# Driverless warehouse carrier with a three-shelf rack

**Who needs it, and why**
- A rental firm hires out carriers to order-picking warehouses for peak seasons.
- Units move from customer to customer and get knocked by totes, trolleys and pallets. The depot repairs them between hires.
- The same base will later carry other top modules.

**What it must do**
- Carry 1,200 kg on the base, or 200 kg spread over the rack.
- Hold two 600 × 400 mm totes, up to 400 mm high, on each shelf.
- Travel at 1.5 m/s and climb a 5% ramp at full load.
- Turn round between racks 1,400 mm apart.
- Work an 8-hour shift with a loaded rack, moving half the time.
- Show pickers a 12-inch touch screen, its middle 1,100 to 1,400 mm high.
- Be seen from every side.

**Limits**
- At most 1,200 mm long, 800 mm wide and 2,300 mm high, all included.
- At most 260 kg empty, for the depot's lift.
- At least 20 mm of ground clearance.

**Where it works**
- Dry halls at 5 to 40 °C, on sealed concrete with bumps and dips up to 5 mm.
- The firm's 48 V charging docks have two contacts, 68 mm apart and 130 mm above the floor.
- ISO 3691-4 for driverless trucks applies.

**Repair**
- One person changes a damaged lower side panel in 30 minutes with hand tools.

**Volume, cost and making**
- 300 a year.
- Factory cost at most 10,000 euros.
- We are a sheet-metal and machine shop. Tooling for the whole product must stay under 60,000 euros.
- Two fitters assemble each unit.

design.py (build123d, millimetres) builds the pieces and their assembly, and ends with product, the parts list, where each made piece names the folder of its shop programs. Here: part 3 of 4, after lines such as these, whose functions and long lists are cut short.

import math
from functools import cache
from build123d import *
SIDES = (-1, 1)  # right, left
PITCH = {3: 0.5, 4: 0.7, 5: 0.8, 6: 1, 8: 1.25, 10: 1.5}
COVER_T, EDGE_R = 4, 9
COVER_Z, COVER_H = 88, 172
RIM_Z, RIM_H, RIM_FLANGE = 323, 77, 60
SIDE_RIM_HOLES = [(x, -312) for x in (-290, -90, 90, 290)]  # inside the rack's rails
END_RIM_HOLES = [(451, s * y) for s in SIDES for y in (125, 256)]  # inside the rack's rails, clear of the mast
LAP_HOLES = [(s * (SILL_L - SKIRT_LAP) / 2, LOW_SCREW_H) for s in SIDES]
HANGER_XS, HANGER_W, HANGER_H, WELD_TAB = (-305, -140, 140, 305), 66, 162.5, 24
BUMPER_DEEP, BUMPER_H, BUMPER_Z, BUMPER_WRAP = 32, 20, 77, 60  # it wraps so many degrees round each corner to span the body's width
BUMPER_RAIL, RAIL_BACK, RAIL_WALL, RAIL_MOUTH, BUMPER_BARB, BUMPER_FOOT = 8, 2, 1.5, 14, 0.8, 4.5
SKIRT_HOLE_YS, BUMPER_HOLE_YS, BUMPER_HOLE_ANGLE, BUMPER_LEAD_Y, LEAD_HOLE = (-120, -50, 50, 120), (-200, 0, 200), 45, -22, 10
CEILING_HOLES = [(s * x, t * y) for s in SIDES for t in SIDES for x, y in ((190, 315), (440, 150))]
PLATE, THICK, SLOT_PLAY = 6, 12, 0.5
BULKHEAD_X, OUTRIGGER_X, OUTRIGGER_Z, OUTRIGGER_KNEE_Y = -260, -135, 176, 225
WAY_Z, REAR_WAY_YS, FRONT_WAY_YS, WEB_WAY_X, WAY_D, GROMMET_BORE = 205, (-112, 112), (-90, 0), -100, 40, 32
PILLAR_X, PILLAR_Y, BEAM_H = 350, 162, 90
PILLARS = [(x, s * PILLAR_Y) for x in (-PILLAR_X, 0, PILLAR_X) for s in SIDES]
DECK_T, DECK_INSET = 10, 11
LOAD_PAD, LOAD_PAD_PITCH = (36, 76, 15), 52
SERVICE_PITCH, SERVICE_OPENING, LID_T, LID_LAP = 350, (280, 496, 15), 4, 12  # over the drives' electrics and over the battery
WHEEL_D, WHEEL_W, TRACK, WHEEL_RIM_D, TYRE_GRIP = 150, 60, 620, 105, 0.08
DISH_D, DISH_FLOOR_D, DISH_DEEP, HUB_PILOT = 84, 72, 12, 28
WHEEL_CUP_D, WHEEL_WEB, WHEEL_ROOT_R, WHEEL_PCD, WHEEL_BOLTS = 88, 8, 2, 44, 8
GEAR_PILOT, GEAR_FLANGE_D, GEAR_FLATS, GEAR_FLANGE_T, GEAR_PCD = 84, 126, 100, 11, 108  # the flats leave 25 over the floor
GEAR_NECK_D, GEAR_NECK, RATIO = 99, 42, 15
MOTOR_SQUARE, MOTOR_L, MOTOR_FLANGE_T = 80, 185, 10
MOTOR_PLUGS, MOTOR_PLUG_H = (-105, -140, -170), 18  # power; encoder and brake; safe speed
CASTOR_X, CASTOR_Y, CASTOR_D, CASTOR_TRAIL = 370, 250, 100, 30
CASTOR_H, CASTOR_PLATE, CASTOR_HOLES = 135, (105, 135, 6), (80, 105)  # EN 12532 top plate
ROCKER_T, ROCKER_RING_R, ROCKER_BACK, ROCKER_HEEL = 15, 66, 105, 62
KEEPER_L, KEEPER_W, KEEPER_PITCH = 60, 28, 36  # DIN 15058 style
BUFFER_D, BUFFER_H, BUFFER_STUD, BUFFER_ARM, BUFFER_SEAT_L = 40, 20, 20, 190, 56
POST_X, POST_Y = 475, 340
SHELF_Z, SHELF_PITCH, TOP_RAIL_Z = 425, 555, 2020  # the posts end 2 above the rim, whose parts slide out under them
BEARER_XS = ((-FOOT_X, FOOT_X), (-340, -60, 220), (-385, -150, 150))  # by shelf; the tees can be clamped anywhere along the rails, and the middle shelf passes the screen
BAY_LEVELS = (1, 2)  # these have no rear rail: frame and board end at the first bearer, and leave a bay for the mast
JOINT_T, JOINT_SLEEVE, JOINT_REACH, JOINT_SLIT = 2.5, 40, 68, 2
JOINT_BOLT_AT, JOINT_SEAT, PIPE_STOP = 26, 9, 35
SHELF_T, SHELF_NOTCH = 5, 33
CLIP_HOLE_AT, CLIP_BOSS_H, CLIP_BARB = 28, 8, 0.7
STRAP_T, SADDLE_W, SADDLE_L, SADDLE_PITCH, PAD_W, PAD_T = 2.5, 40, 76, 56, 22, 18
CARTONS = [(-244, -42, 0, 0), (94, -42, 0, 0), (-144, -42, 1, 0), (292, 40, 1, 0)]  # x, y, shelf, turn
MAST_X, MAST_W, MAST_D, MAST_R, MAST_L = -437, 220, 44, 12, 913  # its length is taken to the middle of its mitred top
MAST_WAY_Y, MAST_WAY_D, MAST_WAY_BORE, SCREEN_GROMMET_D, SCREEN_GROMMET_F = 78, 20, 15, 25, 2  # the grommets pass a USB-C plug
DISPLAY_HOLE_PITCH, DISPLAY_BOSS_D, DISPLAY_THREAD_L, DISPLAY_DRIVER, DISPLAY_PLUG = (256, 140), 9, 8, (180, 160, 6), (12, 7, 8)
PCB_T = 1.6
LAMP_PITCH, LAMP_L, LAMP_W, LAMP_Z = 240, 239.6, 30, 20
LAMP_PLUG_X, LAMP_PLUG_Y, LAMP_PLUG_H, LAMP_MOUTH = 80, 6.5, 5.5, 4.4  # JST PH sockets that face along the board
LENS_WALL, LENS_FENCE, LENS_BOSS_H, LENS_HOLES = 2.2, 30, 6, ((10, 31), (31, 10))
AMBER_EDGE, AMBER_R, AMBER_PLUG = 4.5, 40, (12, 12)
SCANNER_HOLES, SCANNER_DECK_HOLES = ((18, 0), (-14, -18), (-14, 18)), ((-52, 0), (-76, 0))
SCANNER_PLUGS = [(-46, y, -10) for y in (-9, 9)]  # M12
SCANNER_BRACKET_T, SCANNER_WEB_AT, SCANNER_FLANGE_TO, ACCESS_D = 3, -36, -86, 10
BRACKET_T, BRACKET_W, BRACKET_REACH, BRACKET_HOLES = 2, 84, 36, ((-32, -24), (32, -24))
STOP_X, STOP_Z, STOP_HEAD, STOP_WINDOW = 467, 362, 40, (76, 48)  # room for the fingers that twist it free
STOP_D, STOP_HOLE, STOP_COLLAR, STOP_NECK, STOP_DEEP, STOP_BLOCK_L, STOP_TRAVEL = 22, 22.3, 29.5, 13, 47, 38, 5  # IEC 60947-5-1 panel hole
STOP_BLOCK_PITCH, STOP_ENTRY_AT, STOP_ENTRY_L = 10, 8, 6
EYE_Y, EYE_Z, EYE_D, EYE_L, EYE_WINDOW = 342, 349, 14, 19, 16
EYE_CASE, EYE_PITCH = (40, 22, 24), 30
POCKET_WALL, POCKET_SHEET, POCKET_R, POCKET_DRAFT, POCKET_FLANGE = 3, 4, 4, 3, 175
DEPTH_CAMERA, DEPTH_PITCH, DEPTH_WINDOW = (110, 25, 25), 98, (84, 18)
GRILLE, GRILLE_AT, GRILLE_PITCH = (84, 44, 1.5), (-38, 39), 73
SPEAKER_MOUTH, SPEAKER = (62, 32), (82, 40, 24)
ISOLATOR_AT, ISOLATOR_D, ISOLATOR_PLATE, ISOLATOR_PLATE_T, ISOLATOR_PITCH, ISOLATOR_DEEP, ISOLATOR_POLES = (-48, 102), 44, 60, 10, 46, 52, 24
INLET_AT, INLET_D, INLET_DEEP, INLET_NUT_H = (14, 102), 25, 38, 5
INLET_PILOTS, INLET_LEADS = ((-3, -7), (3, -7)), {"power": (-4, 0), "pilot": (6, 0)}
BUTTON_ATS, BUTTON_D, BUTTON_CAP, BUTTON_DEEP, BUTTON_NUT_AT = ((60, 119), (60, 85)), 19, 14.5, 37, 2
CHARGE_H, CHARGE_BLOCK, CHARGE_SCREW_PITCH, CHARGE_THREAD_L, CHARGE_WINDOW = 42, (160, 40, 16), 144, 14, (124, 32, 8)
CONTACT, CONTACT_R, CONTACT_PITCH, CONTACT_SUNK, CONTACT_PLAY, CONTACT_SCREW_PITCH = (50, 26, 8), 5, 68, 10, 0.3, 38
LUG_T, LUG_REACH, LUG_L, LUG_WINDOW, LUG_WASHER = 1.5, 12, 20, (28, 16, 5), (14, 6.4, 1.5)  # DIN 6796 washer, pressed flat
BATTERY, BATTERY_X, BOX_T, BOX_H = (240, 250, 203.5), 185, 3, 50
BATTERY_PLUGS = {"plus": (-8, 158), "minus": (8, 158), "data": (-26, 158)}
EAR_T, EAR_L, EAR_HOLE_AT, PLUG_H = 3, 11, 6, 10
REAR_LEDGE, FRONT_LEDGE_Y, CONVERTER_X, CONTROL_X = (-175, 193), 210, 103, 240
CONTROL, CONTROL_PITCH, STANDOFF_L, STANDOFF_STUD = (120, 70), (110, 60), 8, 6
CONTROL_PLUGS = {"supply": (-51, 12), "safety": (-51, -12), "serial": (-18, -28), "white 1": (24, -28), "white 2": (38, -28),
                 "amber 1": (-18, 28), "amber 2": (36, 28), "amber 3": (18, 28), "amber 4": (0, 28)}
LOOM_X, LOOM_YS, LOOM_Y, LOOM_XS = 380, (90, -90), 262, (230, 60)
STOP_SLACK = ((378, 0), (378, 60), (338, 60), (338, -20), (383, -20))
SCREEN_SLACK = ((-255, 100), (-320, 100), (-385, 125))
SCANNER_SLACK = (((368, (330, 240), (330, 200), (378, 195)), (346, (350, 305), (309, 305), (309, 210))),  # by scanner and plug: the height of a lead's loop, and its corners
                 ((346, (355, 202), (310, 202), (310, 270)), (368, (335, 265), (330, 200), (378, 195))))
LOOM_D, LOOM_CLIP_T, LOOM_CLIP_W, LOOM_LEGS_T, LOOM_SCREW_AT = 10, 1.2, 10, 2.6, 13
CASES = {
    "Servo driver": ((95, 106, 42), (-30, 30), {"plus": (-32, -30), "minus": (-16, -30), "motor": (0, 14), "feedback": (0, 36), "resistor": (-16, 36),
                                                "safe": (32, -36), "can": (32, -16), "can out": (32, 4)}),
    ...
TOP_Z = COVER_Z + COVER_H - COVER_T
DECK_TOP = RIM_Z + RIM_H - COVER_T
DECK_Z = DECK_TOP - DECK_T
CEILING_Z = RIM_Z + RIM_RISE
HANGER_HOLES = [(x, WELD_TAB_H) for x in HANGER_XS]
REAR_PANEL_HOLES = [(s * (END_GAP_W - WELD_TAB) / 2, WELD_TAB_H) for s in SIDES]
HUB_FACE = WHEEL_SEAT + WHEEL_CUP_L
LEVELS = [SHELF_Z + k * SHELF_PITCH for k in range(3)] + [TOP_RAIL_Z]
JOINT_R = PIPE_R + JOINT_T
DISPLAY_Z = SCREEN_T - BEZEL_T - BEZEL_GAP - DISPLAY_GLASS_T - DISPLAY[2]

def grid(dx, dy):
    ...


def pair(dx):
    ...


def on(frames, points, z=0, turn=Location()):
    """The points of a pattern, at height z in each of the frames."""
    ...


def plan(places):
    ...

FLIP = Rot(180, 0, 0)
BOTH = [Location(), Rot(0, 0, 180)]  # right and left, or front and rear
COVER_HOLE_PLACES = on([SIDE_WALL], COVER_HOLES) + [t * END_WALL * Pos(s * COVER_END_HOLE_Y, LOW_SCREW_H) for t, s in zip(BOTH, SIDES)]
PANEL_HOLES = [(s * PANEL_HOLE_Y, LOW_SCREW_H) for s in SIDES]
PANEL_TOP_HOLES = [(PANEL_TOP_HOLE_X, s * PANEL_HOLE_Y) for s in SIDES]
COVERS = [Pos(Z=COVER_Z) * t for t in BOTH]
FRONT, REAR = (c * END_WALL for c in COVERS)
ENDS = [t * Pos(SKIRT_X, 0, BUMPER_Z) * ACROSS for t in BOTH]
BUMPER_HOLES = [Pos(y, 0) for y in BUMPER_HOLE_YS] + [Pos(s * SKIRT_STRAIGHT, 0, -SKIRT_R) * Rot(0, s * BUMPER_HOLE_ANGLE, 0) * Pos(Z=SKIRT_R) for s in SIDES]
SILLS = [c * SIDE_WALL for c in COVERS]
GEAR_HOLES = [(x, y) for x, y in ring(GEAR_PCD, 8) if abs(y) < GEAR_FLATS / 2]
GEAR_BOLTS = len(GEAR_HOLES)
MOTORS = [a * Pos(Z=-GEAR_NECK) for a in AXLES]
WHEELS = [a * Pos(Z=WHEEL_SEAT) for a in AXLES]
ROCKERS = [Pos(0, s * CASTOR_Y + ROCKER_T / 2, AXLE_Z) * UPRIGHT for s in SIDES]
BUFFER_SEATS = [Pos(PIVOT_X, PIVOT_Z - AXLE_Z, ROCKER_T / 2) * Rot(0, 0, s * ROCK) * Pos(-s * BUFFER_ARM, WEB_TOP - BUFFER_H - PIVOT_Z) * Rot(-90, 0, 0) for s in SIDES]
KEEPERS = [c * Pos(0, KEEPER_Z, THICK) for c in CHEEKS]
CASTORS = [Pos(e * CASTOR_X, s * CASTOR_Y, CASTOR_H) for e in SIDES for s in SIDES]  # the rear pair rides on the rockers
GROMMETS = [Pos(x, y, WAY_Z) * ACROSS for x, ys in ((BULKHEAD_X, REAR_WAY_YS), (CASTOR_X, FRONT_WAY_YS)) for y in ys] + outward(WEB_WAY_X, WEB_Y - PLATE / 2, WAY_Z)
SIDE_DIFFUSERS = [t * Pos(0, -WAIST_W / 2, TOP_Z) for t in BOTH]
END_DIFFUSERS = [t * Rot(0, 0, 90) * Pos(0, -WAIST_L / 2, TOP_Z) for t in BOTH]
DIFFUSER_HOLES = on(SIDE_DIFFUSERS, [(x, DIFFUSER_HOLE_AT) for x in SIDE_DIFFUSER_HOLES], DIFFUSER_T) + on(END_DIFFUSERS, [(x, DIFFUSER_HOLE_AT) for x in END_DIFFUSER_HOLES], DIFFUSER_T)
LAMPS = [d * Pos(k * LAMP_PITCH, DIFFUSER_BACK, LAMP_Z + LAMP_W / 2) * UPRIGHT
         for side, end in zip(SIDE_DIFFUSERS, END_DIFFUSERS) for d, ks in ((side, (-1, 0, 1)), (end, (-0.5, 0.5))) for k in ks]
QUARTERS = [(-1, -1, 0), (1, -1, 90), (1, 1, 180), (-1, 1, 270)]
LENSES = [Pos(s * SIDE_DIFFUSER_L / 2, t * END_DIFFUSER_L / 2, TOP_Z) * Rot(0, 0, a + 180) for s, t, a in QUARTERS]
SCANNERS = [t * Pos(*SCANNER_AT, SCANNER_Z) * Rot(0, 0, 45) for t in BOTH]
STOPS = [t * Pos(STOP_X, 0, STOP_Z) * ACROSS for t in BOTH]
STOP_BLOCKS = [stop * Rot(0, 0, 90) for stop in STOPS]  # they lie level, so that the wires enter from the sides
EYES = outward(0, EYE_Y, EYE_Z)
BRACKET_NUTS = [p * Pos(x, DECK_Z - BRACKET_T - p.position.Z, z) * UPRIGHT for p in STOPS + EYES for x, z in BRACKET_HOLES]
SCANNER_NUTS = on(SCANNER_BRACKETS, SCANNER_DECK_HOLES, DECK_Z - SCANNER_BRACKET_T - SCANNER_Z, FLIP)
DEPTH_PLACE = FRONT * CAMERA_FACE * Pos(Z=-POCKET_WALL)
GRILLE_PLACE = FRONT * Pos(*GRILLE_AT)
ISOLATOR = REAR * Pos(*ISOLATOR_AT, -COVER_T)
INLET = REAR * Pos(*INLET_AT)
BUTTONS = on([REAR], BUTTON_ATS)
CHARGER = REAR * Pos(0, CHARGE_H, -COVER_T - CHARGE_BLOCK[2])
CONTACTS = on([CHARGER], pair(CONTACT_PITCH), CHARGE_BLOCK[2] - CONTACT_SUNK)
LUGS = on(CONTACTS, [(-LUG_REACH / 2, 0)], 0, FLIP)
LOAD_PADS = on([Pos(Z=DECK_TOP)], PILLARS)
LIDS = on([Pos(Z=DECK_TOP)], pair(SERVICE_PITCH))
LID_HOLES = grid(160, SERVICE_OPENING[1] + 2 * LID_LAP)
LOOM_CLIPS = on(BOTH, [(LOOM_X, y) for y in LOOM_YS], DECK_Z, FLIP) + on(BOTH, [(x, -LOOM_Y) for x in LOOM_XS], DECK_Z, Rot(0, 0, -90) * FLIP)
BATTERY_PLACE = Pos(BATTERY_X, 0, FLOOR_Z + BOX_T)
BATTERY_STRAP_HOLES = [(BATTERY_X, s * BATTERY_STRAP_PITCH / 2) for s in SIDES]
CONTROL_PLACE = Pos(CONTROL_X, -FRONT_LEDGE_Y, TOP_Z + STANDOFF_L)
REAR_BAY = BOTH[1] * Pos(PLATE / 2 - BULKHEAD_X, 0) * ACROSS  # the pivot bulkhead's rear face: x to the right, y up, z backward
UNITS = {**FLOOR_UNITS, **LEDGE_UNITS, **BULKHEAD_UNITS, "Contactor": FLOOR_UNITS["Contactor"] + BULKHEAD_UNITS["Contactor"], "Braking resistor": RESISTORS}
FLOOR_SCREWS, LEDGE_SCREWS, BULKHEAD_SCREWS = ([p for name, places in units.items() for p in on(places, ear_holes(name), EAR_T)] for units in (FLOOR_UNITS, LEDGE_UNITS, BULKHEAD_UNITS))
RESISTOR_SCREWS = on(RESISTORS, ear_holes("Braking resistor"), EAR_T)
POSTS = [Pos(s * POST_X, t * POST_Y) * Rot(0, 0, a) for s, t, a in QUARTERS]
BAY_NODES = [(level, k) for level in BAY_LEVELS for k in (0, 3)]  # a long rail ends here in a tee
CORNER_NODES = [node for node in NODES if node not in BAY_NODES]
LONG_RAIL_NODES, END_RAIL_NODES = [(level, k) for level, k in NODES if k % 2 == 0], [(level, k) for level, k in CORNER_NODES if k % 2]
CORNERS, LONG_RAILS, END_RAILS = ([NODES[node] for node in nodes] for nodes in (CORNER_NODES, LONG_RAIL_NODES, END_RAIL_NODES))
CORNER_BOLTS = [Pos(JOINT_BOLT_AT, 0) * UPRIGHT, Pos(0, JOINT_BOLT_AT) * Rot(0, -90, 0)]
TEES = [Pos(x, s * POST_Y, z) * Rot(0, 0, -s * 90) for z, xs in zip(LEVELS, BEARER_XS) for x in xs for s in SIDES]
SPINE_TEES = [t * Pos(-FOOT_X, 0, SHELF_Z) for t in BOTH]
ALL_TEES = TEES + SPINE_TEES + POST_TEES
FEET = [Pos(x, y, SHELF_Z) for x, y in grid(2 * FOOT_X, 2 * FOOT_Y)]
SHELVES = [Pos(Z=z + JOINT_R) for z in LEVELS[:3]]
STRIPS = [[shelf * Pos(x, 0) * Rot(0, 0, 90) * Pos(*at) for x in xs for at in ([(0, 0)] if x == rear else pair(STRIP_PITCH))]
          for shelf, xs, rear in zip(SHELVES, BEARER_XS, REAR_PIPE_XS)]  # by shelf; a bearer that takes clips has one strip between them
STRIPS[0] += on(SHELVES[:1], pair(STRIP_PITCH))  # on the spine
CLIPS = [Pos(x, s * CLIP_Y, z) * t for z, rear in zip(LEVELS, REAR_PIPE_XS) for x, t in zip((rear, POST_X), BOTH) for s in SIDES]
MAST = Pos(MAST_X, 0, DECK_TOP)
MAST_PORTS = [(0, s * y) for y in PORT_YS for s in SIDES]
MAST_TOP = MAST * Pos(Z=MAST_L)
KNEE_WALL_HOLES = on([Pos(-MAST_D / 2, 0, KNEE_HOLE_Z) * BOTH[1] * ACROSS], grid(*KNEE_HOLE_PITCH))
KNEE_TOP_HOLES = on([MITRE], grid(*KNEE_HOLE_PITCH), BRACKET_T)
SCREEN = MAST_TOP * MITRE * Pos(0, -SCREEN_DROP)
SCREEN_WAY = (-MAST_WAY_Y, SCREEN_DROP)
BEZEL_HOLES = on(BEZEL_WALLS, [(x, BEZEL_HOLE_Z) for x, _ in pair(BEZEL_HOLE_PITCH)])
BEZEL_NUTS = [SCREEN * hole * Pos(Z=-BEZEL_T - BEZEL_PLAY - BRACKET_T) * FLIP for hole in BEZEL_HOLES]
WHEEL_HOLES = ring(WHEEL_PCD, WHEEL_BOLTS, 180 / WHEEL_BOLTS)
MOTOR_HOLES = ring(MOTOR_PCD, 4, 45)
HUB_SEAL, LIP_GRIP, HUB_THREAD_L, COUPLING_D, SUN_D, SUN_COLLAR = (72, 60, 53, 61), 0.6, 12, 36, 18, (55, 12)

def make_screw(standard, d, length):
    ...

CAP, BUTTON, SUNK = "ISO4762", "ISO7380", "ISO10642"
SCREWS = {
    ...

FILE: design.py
    "Motor screw": (CAP, 6, 20, on(MOTORS, MOTOR_HOLES, -MOTOR_FLANGE_T, FLIP)),
    "Wheel screw": (CAP, 6, 16, on(WHEELS, WHEEL_HOLES, WHEEL_W - DISH_DEEP)),
    "Castor screw": (CAP, 10, 20, on(CASTORS, grid(*CASTOR_HOLES), -CASTOR_PLATE[2], FLIP)),
    "Keeper screw": (CAP, 6, 16, on(KEEPERS, pair(KEEPER_PITCH), PLATE)),
    "Unit screw": (CAP, 4, 8, FLOOR_SCREWS + LEDGE_SCREWS + BULKHEAD_SCREWS),
    "Resistor screw": (CAP, 4, 8, RESISTOR_SCREWS),
    "Board screw": (BUTTON, 3, 6, on([CONTROL_PLACE], grid(*CONTROL_PITCH), PCB_T)),
    "Strap screw": (CAP, 6, 12, on([Pos(Z=TOP_Z)], BATTERY_STRAP_HOLES, PLATE)),
    "Skirt screw": (SUNK, 5, 12, on(ENDS, [(y, 0) for y in SKIRT_HOLE_YS])),
    "Sill screw": (SUNK, 5, 10, on(SILLS, LAP_HOLES + HANGER_HOLES, -COVER_T)),
    "Bumper screw": (BUTTON, 4, 8, [end * hole * Pos(Z=RAIL_BACK) for end in ENDS for hole in BUMPER_HOLES]),
    "Diffuser screw": (BUTTON, 4, 8, DIFFUSER_HOLES),
    "Lens screw": (BUTTON, 3, 12, on(LENSES, LENS_HOLES, LENS_BOSS_H + PCB_T)),
    "Depth camera screw": (BUTTON, 3, 8, on([DEPTH_PLACE], pair(DEPTH_PITCH), POCKET_WALL)),
    "Grille screw": (BUTTON, 3, 12, on([GRILLE_PLACE], pair(GRILLE_PITCH), GRILLE[2])),
    "Isolator screw": (BUTTON, 4, 10, on([ISOLATOR], grid(ISOLATOR_PITCH, ISOLATOR_PITCH), COVER_T)),
    "Contact screw": (CAP, 4, 12, on(CONTACTS, pair(CONTACT_SCREW_PITCH), CONTACT_SUNK - CHARGE_BLOCK[2], FLIP)),
    "Lug screw": (CAP, 6, 10, on(LUGS, [(0, 0)], LUG_T + LUG_WASHER[2])),
    "Charge block screw": (BUTTON, 4, 16, on([CHARGER], pair(CHARGE_SCREW_PITCH), CHARGE_BLOCK[2] + COVER_T)),

    "Panel screw": (BUTTON, 5, 10, on([FRONT, REAR], PANEL_HOLES) + on(COVERS[:1], PANEL_TOP_HOLES, COVER_H) + on([REAR], REAR_PANEL_HOLES)),
    "Cover screw": (BUTTON, 5, 10, [cover * hole for cover in COVERS for hole in COVER_HOLE_PLACES]),
    "Scanner screw": (CAP, 4, 10, on(SCANNERS, SCANNER_HOLES, SCANNER_BRACKET_T)),
    "Side camera screw": (BUTTON, 3, 8, on(EYES, pair(EYE_PITCH))),
    "Bracket screw": (SUNK, 5, 16, on([Pos(Z=DECK_TOP)], plan(BRACKET_NUTS))),
    "Scanner bracket screw": (SUNK, 5, 16, on([Pos(Z=DECK_TOP)], plan(SCANNER_NUTS))),
    "Ceiling screw": (BUTTON, 4, 10, on([Pos(Z=CEILING_Z)], CEILING_HOLES, 0, FLIP)),
    "Deck screw": (SUNK, 10, 45, on(LOAD_PADS, [(0, 0)], LOAD_PAD[2])),
    "Lid screw": (BUTTON, 5, 12, on(LIDS, LID_HOLES, LID_T)),
    "Loom screw": (BUTTON, 4, 10, on(LOOM_CLIPS, [(LOOM_SCREW_AT, 0)], LOOM_LEGS_T)),
    "Rim screw": (BUTTON, 5, 12, on(BOTH, SIDE_RIM_HOLES + END_RIM_HOLES, RIM_Z + RIM_H)),
    "Saddle screw": (CAP, 6, 12, on(FEET, pair(SADDLE_PITCH), DECK_TOP + STRAP_T - SHELF_Z)),
    "Corner bolt": (CAP, 6, 25, [corner * bolt * Pos(Z=JOINT_SEAT) for corner in CORNERS for bolt in CORNER_BOLTS]),
    "Tee bolt": (CAP, 6, 25, on(ALL_TEES, [(JOINT_BOLT_AT, 0)], JOINT_SEAT)),
    "Shelf screw": (SUNK, 4, 10, on(CLIPS, [(CLIP_HOLE_AT, 0)], JOINT_R + SHELF_T)),
    "Mast screw": (CAP, 6, 30, on([MAST], MAST_PORTS, -DECK_T, FLIP)),
    "Screen bracket screw": (BUTTON, 5, 10, [MAST_TOP * hole for hole in KNEE_WALL_HOLES + KNEE_TOP_HOLES]),
    "Display screw": (BUTTON, 4, 8, on([SCREEN], grid(*DISPLAY_HOLE_PITCH), 0, FLIP)),
    "Bezel screw": (BUTTON, 5, 10, [SCREEN * hole for hole in BEZEL_HOLES]),
}


def placed(piece, places, shift=Location()):
    return [place * shift * piece for place in places]


def screws(name):
    *size, places = SCREWS[name]
    return placed(make_screw(*size), places)


# ---- Names, for the order of assembly and the joins
UP, DOWN, LEFT = (0, 0, 1), (0, 0, -1), (0, 1, 0)
SIDE_NAMES = ("right", "left")
BRACKET_KINDS = ("Stop", "Camera", "Scanner")
SHELF_NAMES = ("Shelf-1", "Middle shelf-1", "Upper shelf-1")
CASTOR_NAMES = ("rear right", "rear left", "front right", "front left")
GEARBOX_FIXED, GEARBOX_TURNING = ("Gearbox housing", "Hub seal"), ("Hub nut", "Gearbox hub", "Planet stages")
MOTOR_FIXED = ("Motor case", "Motor stator", "Motor front bearing", "Motor rear bearing", "Motor brake", "Motor encoder")


def some(name, count, block=0):
    """Names of copies: the first count of them, or a later block of that many."""
    return [f"{name}-{block * count + k + 1}" for k in range(count)]


def each(names, k):
    return [f"{name}-{k + 1}" for name in names]


def spot(place, x=0, y=0, z=0):
    return (place * Pos(x, y, z)).position


def way(place, x=0, y=0, z=1):
    return tuple(round(v, 5) + 0.0 for v in (spot(place, x, y, z) - place.position).normalized())


def put(copies, direction=None, travel=60):
    step = {"put": [copies] if isinstance(copies, str) else copies}
    return {**step, "from": direction, "travel": travel} if direction else step


def group(name, *steps):
    return {"group": name, "steps": list(steps)}


def drive_in(name, count=None, block=0):
    """Steps that drive screws home along their axes, one step for each direction."""
    _, _, length, places = SCREWS[name]
    count, by_way = count or len(places), {}
    for copy, place in zip(some(name, count, block), places[block * count:]):
        by_way.setdefault(way(place), []).append(copy)
    return [put(copies, direction, length + 10) for direction, copies in by_way.items()]


def castor_parts(k):
    return each(("Castor plate", "Castor fork", "Castor axle"), k) + some("Castor wheel", 2, k) + some("Castor tyre", 2, k)


def bracket_nuts(kind, k):
    return some("Bracket nut", 2, 2 * BRACKET_KINDS.index(kind) + k)


def rail(level, k):
    """The rail that leaves corner k of a level, going round anticlockwise."""
    name, nodes = ("Cross rail", END_RAIL_NODES) if k % 2 else ("Long rail", LONG_RAIL_NODES)
    return f"{name}-{nodes.index((level, k % 4)) + 1}"


def post_tee(level, k):
    """Which of all the tees sits on post k."""
    return len(TEES + SPINE_TEES) + BAY_NODES.index((level, k))


def bearers(level):
    """Each bearer of a level: its pair of tees, its name and the two pipes that carry it."""
    first = sum(len(xs) for xs in BEARER_XS[:level])
    count = len(BEARER_XS[level]) if level < len(BEARER_XS) else 0
    found = [(n, f"Cross rail-{len(END_RAILS) + n + 1}", (rail(level, 0), rail(level, 2))) for n in range(first, first + count)]
    return found + [(len(TEES) // 2, "Spine-1", (found[0][1], found[1][1]))] if level == 0 else found


SCREEN_NUTS = some("Bracket nut", 4, len(BRACKET_KINDS))
SILL_TABS, PANEL_TABS = some("Weld tab", 2 * len(HANGER_XS)), some("Weld tab", 2, len(HANGER_XS))


def frame_steps():
    return [
        group("frame", put("Floor-1"), put("Battery box-1", UP), put(some("Web", 2), UP), put(["Pivot bulkhead-1", "Castor bulkhead-1"], UP, 230), put(some("End wall", 2), UP, 230),
              *[put(each(names, k), (0, s, 0), 200) for names in (("Castor seat", "Outrigger"), ("Cheek",)) for k, s in enumerate(SIDES)], put("Top plate-1", UP), put(SILL_TABS, DOWN),
              put(PANEL_TABS, way(REAR)), put(some("Pillar", len(PILLARS)), UP), put("Deck beam-1", UP, 100)),
        put("@frame"),
        *[put(f"Grommet-{k + 1}", way(place), 20) for k, place in enumerate(GROMMETS)],
    ]


def drive_steps(k):
    side, n, out, inward = SIDE_NAMES[k], k + 1, (0, SIDES[k], 0), (0, -SIDES[k], 0)
    return [
        group(f"{side} wheel", put(f"Wheel rim-{n}"), put(f"Drive tyre-{n}", out, 80)),
        group(f"{side} rocker", put(f"Rocker-{n}"), put(f"Pivot boss-{n}", inward, 80), put(f"Castor pad-{n}", DOWN)),
        group(f"{side} drive", put(f"@{side} rocker"), put(f"Bush-{2 * n - 1}", out, 30), put(f"Bush-{2 * n}", inward, 30),
              *[put(buffer, way(ROCKERS[k] * seat), 30) for buffer, seat in zip(some("Buffer", 2, k), BUFFER_SEATS)],
              put(each(GEARBOX_FIXED + GEARBOX_TURNING + ("Sun shaft",), k) + some("Hub bearing", 2, k), inward, 100), *drive_in("Gearbox screw", GEAR_BOLTS, k),
              put(each(MOTOR_FIXED + ("Motor rotor",), k), inward), *drive_in("Motor screw", 4, k),
              put(f"@{side} wheel", out, 80), *drive_in("Wheel screw", WHEEL_BOLTS, k), put(castor_parts(k), DOWN), *drive_in("Castor screw", 4, k)),
        put(f"@{side} drive", DOWN, 260),
        put(f"Pivot pin-{n}", out, 220), {"put": [f"Keeper-{n}"], "path": [(0, 0, 10), (0, 60 * SIDES[k], 0)]}, *drive_in("Keeper screw", 2, k),
        put(castor_parts(k + 2), DOWN, 150), *drive_in("Castor screw", 4, k + 2),
        put(f"Braking resistor-{n}", out, 220), *drive_in("Resistor screw", 2, k),
    ]


def electric_steps():
    return [
        put([*some("Servo driver", 2), *some("Contactor", 2), "Branch block-1", "Inertial sensor-1"], UP, 360),
        {"put": ["Fuse holder-1", "Bus block-1", "Charge contactor-1", "Charge diode-1"], "path": [(-30, 0, 0), (0, 0, 300)]},
        put(["Computer-1", "Safety controller-1", "Converter 24 V-1", "Converter 12 V-1"], UP, 150), put(["Router-1", *some("Antenna", 2)], UP, 150), *drive_in("Unit screw"),
        put(some("Board spacer", 4), UP), put("Control board-1", UP, 150), *drive_in("Board screw"),
        put("Battery-1", UP, 360), group("strap", put("Battery strap-1"), put("Battery pad-1", DOWN)), put("@strap", UP, 150), *drive_in("Strap screw"),
    ]


def light_steps():
    """The lamp boards get their leads on the bench, as they go into the channels."""
    steps, lamps = [], iter(some("Lamp board", len(LAMPS)))
    for k in range(2):
        for name, place, count in ((f"Side diffuser-{k + 1}", SIDE_DIFFUSERS[k], 3), (f"End diffuser-{k + 1}", END_DIFFUSERS[k], 2)):
            steps += [group(f"lit {name}", put(name), *[put(next(lamps), way(place, 1, 0, 0), (count - n) * LAMP_PITCH + 10) for n in range(count)]), put(f"@lit {name}", UP, 150)]
    return steps + [*drive_in("Diffuser screw"), put(some("Corner lens", 4), UP, 150), put(some("Amber board", 4), UP, 150), *drive_in("Lens screw")]


def cover_steps():
    front, behind_front, rear, behind_rear = way(FRONT), way(FRONT, z=-1), way(REAR), way(REAR, z=-1)
    return [
        *[put(f"End skirt-{k + 1}", way(end), 160) for k, end in enumerate(ENDS)], *[put(f"Side skirt-{k + 1}", (0, s, 0)) for k, s in enumerate(SIDES)], *drive_in("Skirt screw"), *drive_in("Sill screw"),
        *[put(f"Lead grommet-{k + 1}", way(end, z=-1), 20) for k, end in enumerate(ENDS)], *[put(f"Bumper rail-{k + 1}", way(end), 100) for k, end in enumerate(ENDS)], *drive_in("Bumper screw"),
        *[put(f"Bumper-{k + 1}", way(end), 100) for k, end in enumerate(ENDS)],
        group("pocket", put("Camera pocket-1"), put("Depth camera-1", way(DEPTH_PLACE, z=-1)), *drive_in("Depth camera screw")),
        group("front panel", put("Front panel-1"), put("@pocket", behind_front, 110), put("Speaker-1", behind_front, 110), put("Grille-1", front), *drive_in("Grille screw")),
        group("charge block", put("Charge block-1"), put(some("Charge contact", 2), rear), *drive_in("Contact screw"),
              put(some("Cable lug", 2), behind_rear), put(some("Lug washer", 2), behind_rear), *drive_in("Lug screw")),
        group("rear panel", put("Rear panel-1"), put(some("Button", 2), rear), put(some("Button nut", 2), behind_rear, 110), put("Charge inlet-1", rear), put("Inlet nut-1", behind_rear, 110),
              put(["Isolator-1", "Isolator knob-1"], behind_rear, 110), *drive_in("Isolator screw"), put("@charge block", behind_rear, 110), *drive_in("Charge block screw")),
        put("@front panel", (1, 0, 0), 130), put("@rear panel", (-1, 0, 0), 130), *drive_in("Panel screw"),
        *[put(f"Lower cover-{k + 1}", (0, s, 0), 300) for k, s in enumerate(SIDES)], *drive_in("Cover screw"),
    ]


def deck_steps():
    """On the bench, the deck's own loom is connected to scanners, stop buttons and cameras, and the screen's cable is drawn up the mast; then clips and ceiling go on."""
    steps = []
    for k in range(2):
        n, behind = k + 1, way(STOPS[k], z=-1)
        steps += [
            group(f"scanner {n}", put(f"Scanner bracket-{n}"), put(bracket_nuts("Scanner", k), DOWN, 10), put(each(("Scanner body", "Scanner head"), k), DOWN), *drive_in("Scanner screw", 3, k)),
            group(f"stop {n}", put(f"Stop bracket-{n}"), put(bracket_nuts("Stop", k), DOWN, 10), put(each(("Stop button body", "Stop button head"), k), way(STOPS[k])),
                  put(f"Stop button nut-{n}", behind), put(f"Stop button contacts-{n}", behind)),
            group(f"camera {n}", put(f"Camera bracket-{n}"), put(bracket_nuts("Camera", k), DOWN, 10), put(f"Side camera-{n}", way(EYES[k], z=-1)), *drive_in("Side camera screw", 2, k)),
        ]
    return steps + [
        group("deck", put("Deck-1"), *[put(f"@{name} {n}", DOWN) for name in ("scanner", "stop", "camera") for n in (1, 2)], *drive_in("Bracket screw"), *drive_in("Scanner bracket screw"),
              put("Deck grommet-1", UP, 20), put("Mast-1", UP), *drive_in("Mast screw"),
              put(some("Loom clip", len(LOOM_CLIPS)), DOWN), *drive_in("Loom screw"), put(some("Ceiling spacer", len(CEILING_HOLES)), DOWN), put("Ceiling-1", DOWN, 100), *drive_in("Ceiling screw")),
        put("@deck", UP, 160), put(some("Load pad", len(PILLARS)), UP), *drive_in("Deck screw"), put(some("Service lid", 2), UP), *drive_in("Lid screw"),
        *[put(f"Side rim-{k + 1}", (0, s, 0), 80) for k, s in enumerate(SIDES)], *[put(rim, way(end), 200) for rim, end in zip(("End rim-1", "Rear rim-1"), ENDS)], *drive_in("Rim screw"),
    ]


def tee_steps(n):
    return [put(f"Lower tee-{n + 1}", way(ALL_TEES[n], z=-1)), put(f"Upper tee-{n + 1}", way(ALL_TEES[n])), *drive_in("Tee bolt", 1, n)]


def corner_steps(level, k):
    if (level, k) in BAY_NODES:
        return tee_steps(post_tee(level, k))
    n = CORNER_NODES.index((level, k))
    return [put(f"Inner corner-{n + 1}", (0, -QUARTERS[k][1], 0)), put(f"Outer corner-{n + 1}", way(POSTS[k], -1, -1, 0), 120), *drive_in("Corner bolt", 2, n)]


def level_steps(level):
    """A level is built flat on a jig table, whose stops place the joints. Each joint is bolted loosely round its pipe before the next; then the cross pipes are pushed in."""
    name, rungs = f"level {level + 1}", [(n, bearer) for n, bearer, _ in bearers(level) if bearer != "Spine-1"]
    aside = [group(f"{name} {side}", put(rail(level, 2 * k)), *[step for n, _ in rungs for step in tee_steps(2 * n + k)], *corner_steps(level, 2 * k), *corner_steps(level, 2 * k + 1))
             for k, side in enumerate(SIDE_NAMES)]
    steps = [put(f"@{name} right"), put([rail(level, k) for k in (1, 3) if (level, k) in END_RAIL_NODES] + [bearer for _, bearer in rungs], LEFT, 40)]
    if level == 0:
        aside.append(group("spine", put("Spine-1"), *tee_steps(len(TEES)), *tee_steps(len(TEES) + 1)))
        steps.append(put("@spine", LEFT, POST_Y))
    return [*aside, group(name, *steps, put(f"@{name} left", LEFT, 40))]


def shelf_clips(level):
    return some("Shelf clip", 4, level - 1) if level else some("Base clip", 4)


def shelf_strips(level):
    first = sum(len(strips) for strips in STRIPS[:level])
    return some("Shelf strip", first + len(STRIPS[level]))[first:]


def shelf_steps(level):
    return [group(f"shelf {level + 1}", put(SHELF_NAMES[level]), put(shelf_strips(level), DOWN), put(shelf_clips(level), DOWN), *drive_in("Shelf screw", 4, level)),
            put(f"@shelf {level + 1}", UP, TOP_RAIL_Z - LEVELS[level] + 60)]


def screen_steps():
    """The cable is drawn through the back's grommet, and plugged into the display as that is offered up."""
    out = way(SCREEN)
    return [
        put("Screen bracket-1", UP, 150), *drive_in("Screen bracket screw", 4),
        group("screen back", put("Screen back-1"), *[put(nut, way(place), 10) for nut, place in zip(SCREEN_NUTS, BEZEL_NUTS)], put("Screen grommet-1", out, 20)),
        put("@screen back", out), *drive_in("Screen bracket screw", 4, 1),
        put(["Display-1", "Display glass-1"], out), *drive_in("Display screw"), put("Screen bezel-1", out), *drive_in("Bezel screw"),
    ]


def rack_steps():
    """Each upper level slides down the posts onto four gauge sticks of one length, and its bolts are then tightened to 10 Nm."""
    def raised(level):
        return [*level_steps(level), put(f"@level {level + 1}", UP, TOP_RAIL_Z - LEVELS[level] + 60)]

    return [
        *level_steps(0), group("rack base", put("@level 1"), put(some("Post", 4), UP), put(some("Post cap", 4, 1), DOWN)),
        put(some("Rack pad", 4), UP), put("@rack base", UP, MAST_L + 20), put(some("Rack saddle", 4), UP), *drive_in("Saddle screw"),
        *shelf_steps(0), *screen_steps(), *raised(1), *shelf_steps(1), *raised(2), *shelf_steps(2), *raised(3), put(some("Post cap", 4), UP),
        {"put": some("Carton", len(CARTONS)), "path": [(0, 0, 30), (0, -800, 0)]},
    ]


def joins():
    plates = ["Pivot bulkhead-1", "Castor bulkhead-1", *some("End wall", 2)]
    welds = [(p, "Floor-1") for p in plates + some("Web", 2) + ["Battery box-1"]] + [(p, web) for p in plates for web in some("Web", 2)]  # MIG fillets
    welds += [(f"Outrigger-{n}", f"{plate}-{n}") for plate in ("Web", "Cheek") for n in (1, 2)]
    welds += [(p, "Top plate-1") for p in plates[:2] + some("Web", 2) + some("Outrigger", 2) + some("Cheek", 2) + some("Pillar", len(PILLARS)) + SILL_TABS]
    welds += [("Deck beam-1", pillar) for pillar in some("Pillar", 2, 1)] + [(tab, "End wall-2") for tab in PANEL_TABS]
    presses = [*zip(some("Post cap", 8), 2 * some("Post", 4)), *zip(some("Lead grommet", 2), some("End wall", 2)), *[(nut, "Screen back-1") for nut in SCREEN_NUTS]]
    clamps = [(saddle, bearers(0)[k // 2][1]) for k, saddle in enumerate(some("Rack saddle", 4))]
    for k in range(2):
        n = k + 1
        welds += [(f"Castor seat-{n}", f"Web-{n}"), (f"Castor seat-{n}", "Castor bulkhead-1"), (f"Cheek-{n}", "Pivot bulkhead-1"), (f"Pivot boss-{n}", f"Rocker-{n}"), (f"Castor pad-{n}", f"Rocker-{n}")]
        presses += [(f"Drive tyre-{n}", f"Wheel rim-{n}"), *[(b, f"Pivot boss-{n}") for b in some("Bush", 2, k)]]
        presses += [(nut, f"{kind} bracket-{n}") for kind in BRACKET_KINDS for nut in bracket_nuts(kind, k)]
    for n, (level, k) in enumerate(CORNER_NODES, 1):
        clamps += [(f"Outer corner-{n}", held) for held in (f"Post-{k + 1}", rail(level, k), rail(level, k + 3))] + [(f"Inner corner-{n}", f"Post-{k + 1}")]
    for level, k in BAY_NODES:
        clamps += [(half, held) for half in each(("Upper tee", "Lower tee"), post_tee(level, k)) for held in (f"Post-{k + 1}", rail(level, k - k % 2))]
    for level in range(len(LEVELS)):
        clamps += [(tee, held) for n, bearer, carriers in bearers(level) for tee, carrier in zip(some("Upper tee", 2, n), carriers) for held in (bearer, carrier)]
    channels = [f"{name} diffuser-{n}" for n in (1, 2) for name, count in (("Side", 3), ("End", 2)) for _ in range(count)]
    glued = list(zip(some("Lamp board", len(LAMPS)), channels))  # a dab of silicone keeps each board from creeping along its slot
    glued += [("Camera pocket-1", "Front panel-1")]  # solvent cement on the flange, ABS to ABS
    glued += [("Battery pad-1", "Battery strap-1")] + [(pad, "Deck-1") for pad in some("Rack pad", 4)]  # self-adhesive
    glued += [(strip, shelf) for level, shelf in enumerate(SHELF_NAMES) for strip in shelf_strips(level)]
    resting = [(f"Carton-{k + 1}", SHELF_NAMES[carton[2]]) for k, carton in enumerate(CARTONS)]
    snaps = [*zip(some("Bumper", 2), some("Bumper rail", 2))]
    for level in range(len(SHELVES)):
        rear, front = bearers(level)[0][1] if level in BAY_LEVELS else rail(level, 3), rail(level, 1)
        snaps += zip(shelf_clips(level), (rear, rear, front, front))
    kinds = {"weld": welds, "press": presses, "clamp": clamps, "snap": snaps, "glue": glued, "rests": resting}
    return [[a, b, kind] for kind, pairs in kinds.items() for a, b in pairs]


# ---- Harness
RED, BLACK, ORANGE, GREY, YELLOW, BLUE = (f"{colour} plastic" for colour in ("red", "black", "orange", "grey", "yellow", "blue"))
MAIN, MOTOR_CABLE, SIGNAL, LAMP_WIRE, CORE = 8, 11, 5, 4.2, 2  # 16 mm2 cores, 4 x 4 mm2, screened multicore, 2 x 0.34 mm2, 0.5 mm2
BEND = 3.5  # radius in diameters
HIGH, LAYER, SAG_Z = 334, 6, 56  # the base run over the ledges, the step to the next, and the foot of a slack loop
FRONT_DROP, SIDE_DROP, EDGE_RUN = 322, 130, 248  # where runs come down through the hatch, and pass outside the units on the ledges
LOOM_Z = DECK_Z - LOOM_D / 2 - LOOM_CLIP_T


def socket(name, key, k=0):
    (_, _, height), _, sockets = CASES[name]
    return spot(UNITS[name][k], *sockets[key], height + PLUG_H)


def board_socket(key):
    return spot(CONTROL_PLACE, *CONTROL_PLUGS[key], PCB_T)


def motor_socket(k, n):
    return spot(MOTORS[k], 0, MOTOR_SQUARE / 2 + MOTOR_PLUG_H, MOTOR_PLUGS[n])


def cable(d, finish, *points, end_on="frame"):
    """A cable along straight runs through the points, with each corner bent round."""
    line = [Vector(p) for p in points]
    ways = [(b - a).normalized() for a, b in zip(line, line[1:])]
    through = [["frame", line[0], ways[0]]]
    for corner, a, b in zip(line[1:], ways, ways[1:]):
        lead = BEND * d * math.tan(math.radians(a.get_angle(b)) / 2)
        through += [["frame", corner - a * lead, a], ["frame", corner + b * lead, b]] if lead > 1 else [["frame", corner, (a + b).normalized()]]
    through.append([end_on, line[-1], ways[-1]])
    return {"d": d, "finish": finish, "through": [[body, [round(v, 2) for v in p], [round(v, 4) for v in w]] for body, p, w in through]}


def layer(n):
    return HIGH + n * LAYER


def at_height(z, *via):
    return [(x, y, z) for x, y in via]


def rise(plug, z, *via):
    """Up from a plug to height z, then level through the points."""
    return [plug, *at_height(z, (plug.X, plug.Y), *via)]


def fall(plug, z, *via):
    """Level through the points at height z, then down to a plug."""
    return rise(plug, z, *via[::-1])[::-1]


def arch(a, b, z, *via):
    return rise(a, z, *via) + fall(b, z)


def drop(a, b, shaft, low):
    """From a plug on a ledge down the hatch to a plug in the bay."""
    return rise(a, HIGH, shaft) + fall(b, low, shaft)


def behind(point, depth, z=None):
    """In line with a point, so far behind the pivot bulkhead."""
    return Vector(REAR_BAY.position.X - depth, point.Y, z or point.Z)


def bow(a, b, depth):
    """Between two points on the pivot bulkhead, through the rear bay."""
    return [a, behind(a, depth), behind(b, depth), b]


def sag(a, b, first, second, z=SAG_Z):
    """From the rear panel to the bulkhead, in a loop that lets the panel be laid aside."""
    return [a, behind(a, first), behind(a, first, z), behind(b, second, z), behind(b, second), b]


def gate(k, dy, dz):
    """A place in a grommet of the pivot bulkhead."""
    return Vector(BULKHEAD_X, REAR_WAY_YS[k] + dy, WAY_Z + dz)


def loom(k, n):
    """The nth cable's way through the clips under the deck: across end k, then back along one side."""
    x, y = (size + SIDES[n] * SIGNAL / 2 for size in (LOOM_X, LOOM_Y))
    return [spot(BOTH[k], *point) for point in at_height(LOOM_Z, (x, LOOM_YS[n] + 30), (x, -y), (LOOM_XS[-1] - 40, -y))]


def power_cables():
    def bus(key):
        return socket("Bus block", key)

    def diode(key):
        return socket("Charge diode", key)

    pack = {key: spot(BATTERY_PLACE, -BATTERY[0] / 2 - PLUG_H, y, z) for key, (y, z) in BATTERY_PLUGS.items()}
    poles = [spot(ISOLATOR, x, y, -ISOLATOR_DEEP) for x, y in pair(ISOLATOR_POLES)]
    lugs = [spot(lug, LUG_REACH, 0, LUG_L) for lug in LUGS]
    plus, minus, drives, drives_minus = gate(1, -6, -6), gate(1, 6, 6), gate(0, 6, -6), gate(0, -6, -9)
    runs = [
        cable(MAIN, RED, *bow(socket("Fuse holder", "in"), plus, 70), plus + (28, 0), pack["plus"] - (225, 0), pack["plus"]),
        cable(MAIN, BLACK, *bow(bus("minus"), minus, 76), minus + (34, 0), pack["minus"] - (220, 0), pack["minus"]),
        cable(MAIN, RED, *sag(poles[0], socket("Fuse holder", "out"), 148, 90)),
        cable(MAIN, RED, *sag(poles[1], bus("feed"), 150, 93)),
        cable(MAIN, RED, *bow(bus("drives"), drives, 78), *fall(socket("Contactor", "in"), drives.Z)),
        cable(MAIN, RED, *arch(socket("Contactor", "out"), socket("Contactor", "in", 1), 142)),
        cable(MAIN, RED, *arch(socket("Contactor", "out", 1), socket("Branch block", "in"), 142)),
        cable(MAIN, BLACK, *bow(bus("drives minus"), drives_minus, 76), drives_minus + (92, 0), *fall(socket("Branch block", "minus"), 170, (-221, 0))),
        cable(MAIN, RED, *sag(lugs[1], diode("in"), 170, 114)),
        cable(MAIN, BLACK, *sag(lugs[0], diode("minus in"), 170, 72)),
        cable(MAIN, RED, *bow(diode("out"), socket("Contactor", "in", 2), 98)),
        cable(MAIN, RED, *bow(socket("Contactor", "out", 2), socket("Fuse holder", "charge"), 98)),
        cable(MAIN, BLACK, *bow(diode("minus out"), bus("charge minus"), 88)),
        cable(MAIN, GREY, *sag(spot(INLET, *INLET_LEADS["power"], -INLET_DEEP), diode("inlet"), 166, 108, SAG_Z + 2 * MAIN)),
        cable(SIGNAL, GREY, *arch(socket("Converter", "out"), board_socket("supply"), layer(-3))),
        cable(SIGNAL, GREY, *arch(board_socket("safety"), socket("Safety controller", "supply"), HIGH)),
        cable(SIGNAL, GREY, *arch(socket("Converter", "out", 1), socket("Computer", "supply"), HIGH)),
        cable(SIGNAL, GREY, *arch(socket("Converter", "out 2", 1), socket("Router", "supply"), layer(-3))),
        cable(SIGNAL, BLUE, *rise(socket("Servo driver", "can out"), WAY_Z, (-50, pack["data"].Y)), pack["data"]),
    ]
    for k, s in enumerate(SIDES):
        tap, lead, rocker = bus(("tap 24", "tap 12")[k]), socket("Braking resistor", "lead", k), f"{SIDE_NAMES[k]} rocker"
        along = at_height(TOP_Z + 20, (behind(tap, 66).X, tap.Y + 40 * k), (behind(tap, 66).X, s * EDGE_RUN), (-40, s * EDGE_RUN))
        runs += [
            cable(SIGNAL, GREY, tap, behind(tap, 66), *along, *fall(socket("Converter", "in", k), layer(-3), (25, s * FRONT_LEDGE_Y))),
            *[cable(MAIN, colour, *arch(socket("Branch block", f"{pole} {k + 1}"), socket("Servo driver", pole, k), 126 + 12 * k)) for pole, colour in (("plus", RED), ("minus", BLACK))],
            cable(MOTOR_CABLE, ORANGE, *arch(socket("Servo driver", "motor", k), motor_socket(k, 0), 258), end_on=rocker),
            cable(SIGNAL, GREY, *arch(socket("Servo driver", "feedback", k), motor_socket(k, 1), 236), end_on=rocker),
            cable(SIGNAL, GREY, *rise(socket("Servo driver", "resistor", k), WAY_Z, (WEB_WAY_X, s * 122), (WEB_WAY_X, s * 210)), (lead.X, s * 210, lead.Z + 40), (lead.X, s * 215, lead.Z), lead),
        ]
    return runs


def signal_cables():
    def safety(key):
        return socket("Safety controller", key)

    def computer(key):
        return socket("Computer", key)

    def down(plug, to, low):
        return drop(plug, to, (plug.X, math.copysign(SIDE_DROP - 1, plug.Y)), low)

    def to_front(plug, n, y):
        """Along a ledge, clear of the battery's way out, and through a grommet of the castor bulkhead."""
        x, side = FRONT_DROP + LAYER * (n % 2), math.copysign(PILLAR_Y + 24, plug.Y)
        return *rise(plug, layer(n), (0, side), (x, side), (x, y)), *at_height(WAY_Z, (x, y), (CASTOR_X + 32, y))

    def to_bulkhead(plug, n, to, depth):
        return *rise(plug, layer(n)), behind(to, depth, layer(n)), behind(to, depth), to

    def to_rear(plug, n, z):
        shaft = (-362, 10 * (4 - n) - SIDE_DROP)
        return *rise(plug, layer(n), shaft), *at_height(z, shaft)

    depth = [spot(DEPTH_PLACE, -DEPTH_CAMERA[0] / 2 - out, 0, -DEPTH_CAMERA[2] / 2) for out in (35, 0)]
    sound = spot(GRILLE_PLACE, z=-COVER_T - SPEAKER[2])
    pilot = spot(INLET, *INLET_LEADS["pilot"], -INLET_DEEP)
    edges = [spot(end, BUMPER_LEAD_Y, 0, BUMPER_FOOT) for end in ENDS]
    runs = [
        cable(SIGNAL, BLUE, *arch(computer("safety"), safety("link"), layer(1), (-32, 100), (-32, -SIDE_DROP))),
        cable(SIGNAL, BLUE, *arch(computer("network"), socket("Router", "network"), layer(1))),
        cable(SIGNAL, BLUE, *arch(computer("serial"), board_socket("serial"), layer(4), (-20, SIDE_DROP), (-20, board_socket("serial").Y))),
        cable(SIGNAL, BLUE, *down(computer("can"), socket("Servo driver", "can", 1), 160)),
        cable(SIGNAL, BLUE, *arch(socket("Servo driver", "can out", 1), socket("Servo driver", "can"), 120, (-70, 40), (-70, -55))),
        cable(SIGNAL, BLUE, *down(computer("inertial"), socket("Inertial sensor", "data"), 168)),
        cable(SIGNAL, BLUE, *to_front(computer("depth"), 2, FRONT_WAY_YS[0]), *depth),
        cable(SIGNAL, GREY, *to_front(computer("sound"), 3, 6), (CASTOR_X + 50, sound.Y, sound.Z), sound),
        cable(SIGNAL, YELLOW, *to_front(safety("bumper 1"), 1, -6), (CASTOR_X + 28, edges[0].Y, BUMPER_Z), edges[0]),
        cable(SIGNAL, YELLOW, *to_rear(safety("bumper 2"), 2, BUMPER_Z), *at_height(BUMPER_Z, (-455, -100), (-455, edges[1].Y)), edges[1]),
        cable(SIGNAL, YELLOW, *to_bulkhead(safety("coil 3"), 0, socket("Contactor", "coil", 2), 88)),
        cable(SIGNAL, YELLOW, *to_bulkhead(safety("dock"), 1, socket("Charge diode", "dock"), 61)),
        cable(SIGNAL, YELLOW, *to_rear(safety("pilot"), 1, 135), behind(pilot, 172, 135), behind(pilot, 172), pilot),
    ]
    for k, s in enumerate(SIDES):
        n, tab = k + 1, spot(BUTTONS[k], z=-BUTTON_DEEP)
        runs += [
            cable(SIGNAL, YELLOW, *down(safety(f"coil {n}"), socket("Contactor", "coil", k), 150)),
            cable(SIGNAL, YELLOW, *down(safety(f"safe {n}"), socket("Servo driver", "safe", k), 150 + 30 * k)),
            cable(SIGNAL, YELLOW, *down(safety(f"speed {n}"), motor_socket(k, 2), 272 + LAYER * k), end_on=f"{SIDE_NAMES[k]} rocker"),
            cable(SIGNAL, YELLOW, *to_rear(safety(f"button {n}"), 4 - k, 115 - 15 * k), behind(tab, 170 + 8 * k, tab.Z - 50), behind(tab, 170 + 8 * k), tab),
        ]
    return runs

def deck_cables():
    def safety(key):
        return socket("Safety controller", key)

    def scanner(k, n):
        """From a plug, through a loop that lets the scanner be drawn out and unplugged."""
        x, y, z = SCANNER_PLUGS[n]
        return [spot(SCANNERS[k], x - back, y, z) for back in (0, 24)] + [spot(BOTH[k], *point) for point in at_height(*SCANNER_SLACK[k][n])]

    forks = [spot(stop, z=-STOP_DEEP - 18) for stop in STOPS]
    stop_leads = [[fork, *[(math.copysign(x, fork.X), y, STOP_Z) for x, y in STOP_SLACK]] for fork in forks]
    eyes = [[spot(eye, z=-BRACKET_T - EYE_CASE[2] - back) for back in (0, 35)] for eye in EYES]
    across = LOOM_X + SIGNAL / 2
    runs = [
        cable(SIGNAL, YELLOW, *scanner(0, 0), *loom(0, 0), *fall(safety("scanner 1"), LOOM_Z)),
        cable(SIGNAL, BLUE, *scanner(0, 1), *fall(socket("Router", "scanner 1"), layer(2))),
        cable(SIGNAL, YELLOW, *scanner(1, 0), *fall(safety("scanner 2"), layer(1), (-205, -270), (-205, -240))),
        cable(SIGNAL, BLUE, *scanner(1, 1), *loom(1, 0), *fall(socket("Router", "scanner 2"), LOOM_Z)),
        cable(SIGNAL, YELLOW, *stop_leads[0], *loom(0, 1), *fall(safety("stop 1"), LOOM_Z)),
        cable(SIGNAL, YELLOW, *stop_leads[1], *fall(safety("stop 2"), LOOM_Z, (-across, -60), (-across, -200))),
        cable(SIGNAL, BLUE, *eyes[0], *fall(socket("Computer", "right eye"), EYE_Z, (-26, -200), (-26, 115))),
        cable(SIGNAL, BLUE, *eyes[1], *fall(socket("Computer", "left eye"), EYE_Z)),
    ]
    for block, fork in zip(STOP_BLOCKS, forks):  # four cores go on to the two contacts
        for x, y in grid(STOP_BLOCK_PITCH, STOP_BLOCK_L - 2 * STOP_ENTRY_L):
            side, entry = math.copysign(STOP_BLOCK_L / 2 + 16, y), STOP_ENTRY_AT - STOP_DEEP
            runs.append(cable(CORE, YELLOW, fork, spot(block, x, side, entry - 16), spot(block, x, side, entry), spot(block, x, y, entry)))
    return runs


def screen_cable():
    """Through the deck's grommet, up the mast and into the back of the display; the slack under the deck lets the display be lifted off."""
    foot = spot(MAST, 0, MAST_WAY_Y)
    knee, plug = (spot(SCREEN, *SCREEN_WAY, z) for z in (-BEND * SIGNAL, DISPLAY_Z - DISPLAY_DRIVER[2] - DISPLAY_PLUG[2]))
    return cable(SIGNAL, BLUE, *rise(socket("Computer", "screen"), layer(2), *SCREEN_SLACK, (foot.X, foot.Y)), foot, knee, plug)


def lamp_cables():
    """The white boards form a ring, which is fed from both ends at the front right corner."""
    def mouth(lamp, s, out=0):
        return spot(lamp, s * (LAMP_PLUG_X + LAMP_MOUTH + out), LAMP_PLUG_Y, PCB_T + LAMP_PLUG_H / 2)

    chain = LAMPS[3:] + LAMPS[:3]
    first, last = mouth(chain[0], -1, 50), mouth(chain[-1], 1, 55)
    runs = [cable(LAMP_WIRE, GREY, *rise(board_socket("white 2"), first.Z, (FRONT_DROP, first.Y)), first, mouth(chain[0], -1)),
            cable(LAMP_WIRE, GREY, *rise(board_socket("white 1"), layer(-3), (last.X, -FRONT_LEDGE_Y)), last, mouth(chain[-1], 1))]
    for a, b in zip(chain, chain[1:]):
        corner = mouth(a, 1, (mouth(b, -1) - mouth(a, 1)).dot(Vector(way(a, 1, 0, 0))))
        runs.append(cable(LAMP_WIRE, GREY, mouth(a, 1), *[corner] * (way(a) != way(b)), mouth(b, -1)))
    edge = EDGE_RUN + 8
    routes = ([(30, -182), (20, -edge)], [], [(FRONT_DROP - 6, -150), (FRONT_DROP - 6, 225)], [(FRONT_DROP + 18, -110), (FRONT_DROP + 18, 110), (FRONT_DROP, 150), (FRONT_DROP, edge)])
    for k, (lens, via) in enumerate(zip(LENSES, routes)):
        runs.append(cable(LAMP_WIRE, GREY, *arch(board_socket(f"amber {k + 1}"), spot(lens, *AMBER_PLUG, LENS_BOSS_H + PCB_T), layer(k // 3 - 7), *via)))
    return runs


# ---- Parts list
def made(material, finish, *names):
    return {name: {"folder": name.lower().replace(" ", "_"), "material": material, "finish": finish} for name in names}


def bought(name, material, finish, grams, *threads, **more):
    return {"bought": name, "material": material, "finish": finish, "grams": grams, **({"threads": sum(threads, [])} if threads else {}), **more}


def tapped(d, points, z0, z1, frame=Location(), male=False, pitch=None):
    return [{"male": male, "d": d, "pitch": pitch or PITCH[d], "from": spot(frame, x, y, z0), "to": spot(frame, x, y, z1)} for x, y in points]


CENTRE = [(0, 0)]
STEEL, SHEET, ALUMINIUM = "mild steel S235", "steel DC01", "aluminium 6061-T6"
WHITE, IVORY, DARK, SLATE = "#e2e0d8", "#c9bc8e plastic", "#1b1b1b paint", "#6b6a66 paint"
GEARBOX = "planetary wheel gearbox with output flange, two stages, 15:1, 100 Nm peak, 500 kg wheel load, for an 80 mm servo"
MOTOR = "brushless servo motor 48 V 1 kW, 3.2 Nm at 3000 rpm, 80 mm flange, with 24 V 2.5 Nm spring brake and two-channel safety encoder"
CASTOR = "twin-wheel swivel castor 100 x 38 polyurethane, 800 kg at 6 km/h, top plate 135 x 105"
SCANNER = "safety laser scanner, 270 degrees, 8 switched field sets, 24 V 4 W, M12 plugs"
STOP = "emergency stop button 22 mm, 40 mm head, twist release, 2 NC"
PUSH_BUTTON = "panel push button 19 mm, momentary, flush, 5 A"
SWITCH = "battery isolator switch 48 V 125 A, with shrouded terminals"
INLET_SOCKET = "panel charging socket M25, two poles and two pilot contacts, touch-proof, 60 V 25 A"
ROUTER = "wireless router with Ethernet switch and two antennas, 12 V 5 W"
TOUCH_DISPLAY = "open-frame capacitive touch display 12.1 inch, 1280 x 800, toughened cover glass, USB-C 5 V 8 W"
NUT_THREAD = (CENTRE, JOINT_T - JOINT_SEAT, -JOINT_SEAT - 6)
PIECES = {
    **made("ABS", f"{WHITE} plastic", "Lower cover", "Side rim", "End rim", "Rear rim", "Front panel", "Screen bezel"),
    **made("ABS", "white plastic", "Ceiling"),
    **made("ABS V0", f"{WHITE} plastic", "Rear panel"),
    **made("ABS", "#e6e0b4 plastic", "Camera pocket"),
    **made("aluminium 6063-T6", SLATE, "Mast"),
    **made(SHEET, SLATE, "Screen back"),
    **made(SHEET, "grey paint", "Grille"),
    **made(STEEL, DARK, "Side skirt", "End skirt", "Floor", "Web", "Pivot bulkhead", "Castor bulkhead", "End wall", "Top plate", "Weld tab", "Castor seat",
           "Pillar", "Deck beam", "Battery box", "Rocker", "Pivot boss", "Castor pad", "Cheek", "Outrigger"),
    **made(STEEL, "zinc steel", "Keeper", "Battery strap", "Load pad", "Wheel rim", "Stop bracket", "Rack saddle", "Screen bracket"),
    **made(SHEET, "zinc steel", "Scanner bracket", "Camera bracket"),
    **made("steel C45", "steel", "Pivot pin"),
    **made(ALUMINIUM, "aluminium", "Deck"),
    **made("aluminium 5052-H32", "aluminium", "Service lid"),
    **made("rubber EPDM", "black rubber", "Rack pad", "Shelf strip"),
    **made("foam", "black rubber", "Battery pad"),
    **made("PC", "#ffffff plastic", "Side diffuser", "End diffuser"),
    **made("PC", "#ffe98c plastic", "Corner lens"),
    **made("FR4", "white", "Lamp board", "Amber board"),
    **made("FR4", "green", "Control board"),
    **made("phenolic laminate", "black plastic", "Charge block"),
    **made("copper", "nickel", "Charge contact"),
    **made(STEEL, IVORY, "Post", "Long rail", "Cross rail", "Spine"),  # sawn from stock rack pipe, whose ivory sleeve and steel core are drawn as one wall
    **made("PVC", "#5e5a52 plastic", "Shelf", "Middle shelf", "Upper shelf"),
    "Drive tyre": bought("press-on polyurethane tyre 150 x 60 on a steel band, bore 105 H7, 550 kg", "polyurethane", "#222222 plastic", 950),
    "Gearbox housing": bought(GEARBOX, "steel", "blackened steel", 2400, tapped(6, GEAR_HOLES, -ROCKER_T, -ROCKER_T - GEAR_FLANGE_T), tapped(6, MOTOR_HOLES, -GEAR_NECK, 14 - GEAR_NECK)),
    "Gearbox hub": bought(GEARBOX, "steel", "blackened steel", 760, tapped(6, WHEEL_HOLES, HUB_FACE, HUB_FACE - HUB_THREAD_L)),
    "Planet stages": bought(GEARBOX, "steel", "steel", 520),
    "Sun shaft": bought(GEARBOX, "steel", "steel", 350),
    "Hub bearing": bought(GEARBOX, "bearing steel", "steel", 85),
    "Hub nut": bought(GEARBOX, "steel", "blackened steel", 28),
    "Hub seal": bought(GEARBOX, "rubber NBR", "black rubber", 20),
    "Motor case": bought(MOTOR, "aluminium", "black paint", 1050),
    "Motor stator": bought(MOTOR, "electrical steel and copper", "copper", 1500),
    "Motor rotor": bought(MOTOR, "steel", "steel", 900),
    "Motor front bearing": bought(MOTOR, "bearing steel", "steel", 105),
    "Motor rear bearing": bought(MOTOR, "bearing steel", "steel", 45),
    "Motor brake": bought(MOTOR, "steel", "blackened steel", 500),
    "Motor encoder": bought(MOTOR, "PBT", "green plastic", 30),
    "Castor plate": bought(CASTOR, "steel", "blackened steel", 1050),
    "Castor fork": bought(CASTOR, "steel", "#55575a paint", 1040),
    "Castor axle": bought(CASTOR, "steel", "zinc steel", 260),
    "Castor wheel": bought(CASTOR, "cast iron", "#3c3e40 paint", 670),
    "Castor tyre": bought(CASTOR, "polyurethane", "#222222 plastic", 135),
    "Bush": bought("flanged sintered bush 25 x 32 x 20, flange 39 x 3.5", "sintered bronze SINT-A50, oil-soaked", "bronze", 50),
    "Buffer": bought("polyurethane stop buffer 40 x 20, 90 Shore A, 8 kN, on a steel disc with stud M8 x 20", "polyurethane", "black plastic", 60, tapped(8, CENTRE, 0, -BUFFER_STUD, male=True)),
    "Battery": bought("lithium iron phosphate battery pack 48 V 40 Ah, 100 A peak, with protection board, thermistor, CAN and two carrying handles", "steel", "#27508c paint", 19000),
    "Servo driver": bought("servo driver 48 V, 30 A, 60 A peak, CANopen, with safe stop 1, safe torque off, precharge, brake output and chopper", "aluminium", "black paint", 550),
    "Contactor": bought("DC contactor 48 V 100 A, 24 V coil, with mirror contact", "PA6-GF30", "grey plastic", 300),
    "Charge contactor": bought("DC contactor 48 V 100 A, 48 V coil, with mirror contact", "PA6-GF30", "grey plastic", 300),
    "Charge diode": bought("ideal-diode module 80 V 60 A, two inputs, with a fused tap that either input feeds", "aluminium", "black paint", 130),
    "Converter 24 V": bought("DC converter 48 V to 24 V 150 W", "aluminium", "aluminium", 350),
    "Converter 12 V": bought("DC converter 48 V to 12 V 100 W", "aluminium", "aluminium", 350),
    "Fuse holder": bought("twin fuse holder with touch-proof cover, 58 V bolt-down fuses of 100 A and 50 A on a common stud", "PBT", "black plastic", 110),
    "Bus block": bought("two-pole distribution terminal block 125 A, with two ways fused at 5 A", "PA6", "grey plastic", 300),
    "Branch block": bought("two-pole distribution terminal block 125 A, with two ways fused at 50 A", "PA6", "grey plastic", 210),
    "Inertial sensor": bought("six-axis inertial sensor, USB 5 V", "aluminium", "orange paint", 55),
    "Braking resistor": bought("aluminium-clad braking resistor 2.5 ohm 100 W", "aluminium", "aluminium", 200),
    "Computer": bought("fanless navigation computer 12 V 40 W", "aluminium", "dark grey paint", 1500),
    "Safety controller": bought("two-channel safety controller 24 V 8 W, PL d, with speed monitor for two encoders, delayed outputs and relay", "PC", "yellow plastic", 700),
    "Router": bought(ROUTER, "aluminium", "grey paint", 260),
    "Antenna": bought(ROUTER, "ABS", "black plastic", 10),
    "Scanner body": bought(SCANNER, "aluminium", "#e8c27a paint", 220, tapped(4, SCANNER_HOLES, 0, -10)),
    "Scanner head": bought(SCANNER, "PC", "#1c0e08 plastic", 60),
    "Side camera": bought("wide-angle camera module, USB 5 V", "aluminium", "black paint", 40, tapped(3, pair(EYE_PITCH), 0, -8)),
    "Depth camera": bought("stereo depth camera, USB 5 V", "aluminium", "dark grey paint", 95, tapped(3, pair(DEPTH_PITCH), 0, -8)),
    "Display": bought(TOUCH_DISPLAY, "steel", "zinc steel", 750, tapped(4, grid(*DISPLAY_HOLE_PITCH), BRACKET_T, BRACKET_T + DISPLAY_THREAD_L)),
    "Display glass": bought(TOUCH_DISPLAY, "glass", "#eba21e plastic", 270),  # lit
    "Speaker": bought("boxed loudspeaker 8 ohm 5 W with brass inserts", "ABS", "black plastic", 70, tapped(3, pair(GRILLE_PITCH), 0, -9)),
    "Bumper": bought("safety switch edge 20 x 24 with snap-in foot, 24 V, switches in 3 mm, 17 mm overtravel", "rubber EPDM", "black rubber", 280),
    "Bumper rail": bought("aluminium C-rail 20 x 8 for a switch edge, supplied bent and drilled", "aluminium", "black paint", 120),
    "Stop button body": bought(STOP, "pa6", "yellow plastic", 14, tapped(STOP_D, CENTRE, -STOP_NECK, -0.5, male=True, pitch=1.5)),
    "Stop button head": bought(STOP, "pa6", "red plastic", 14),
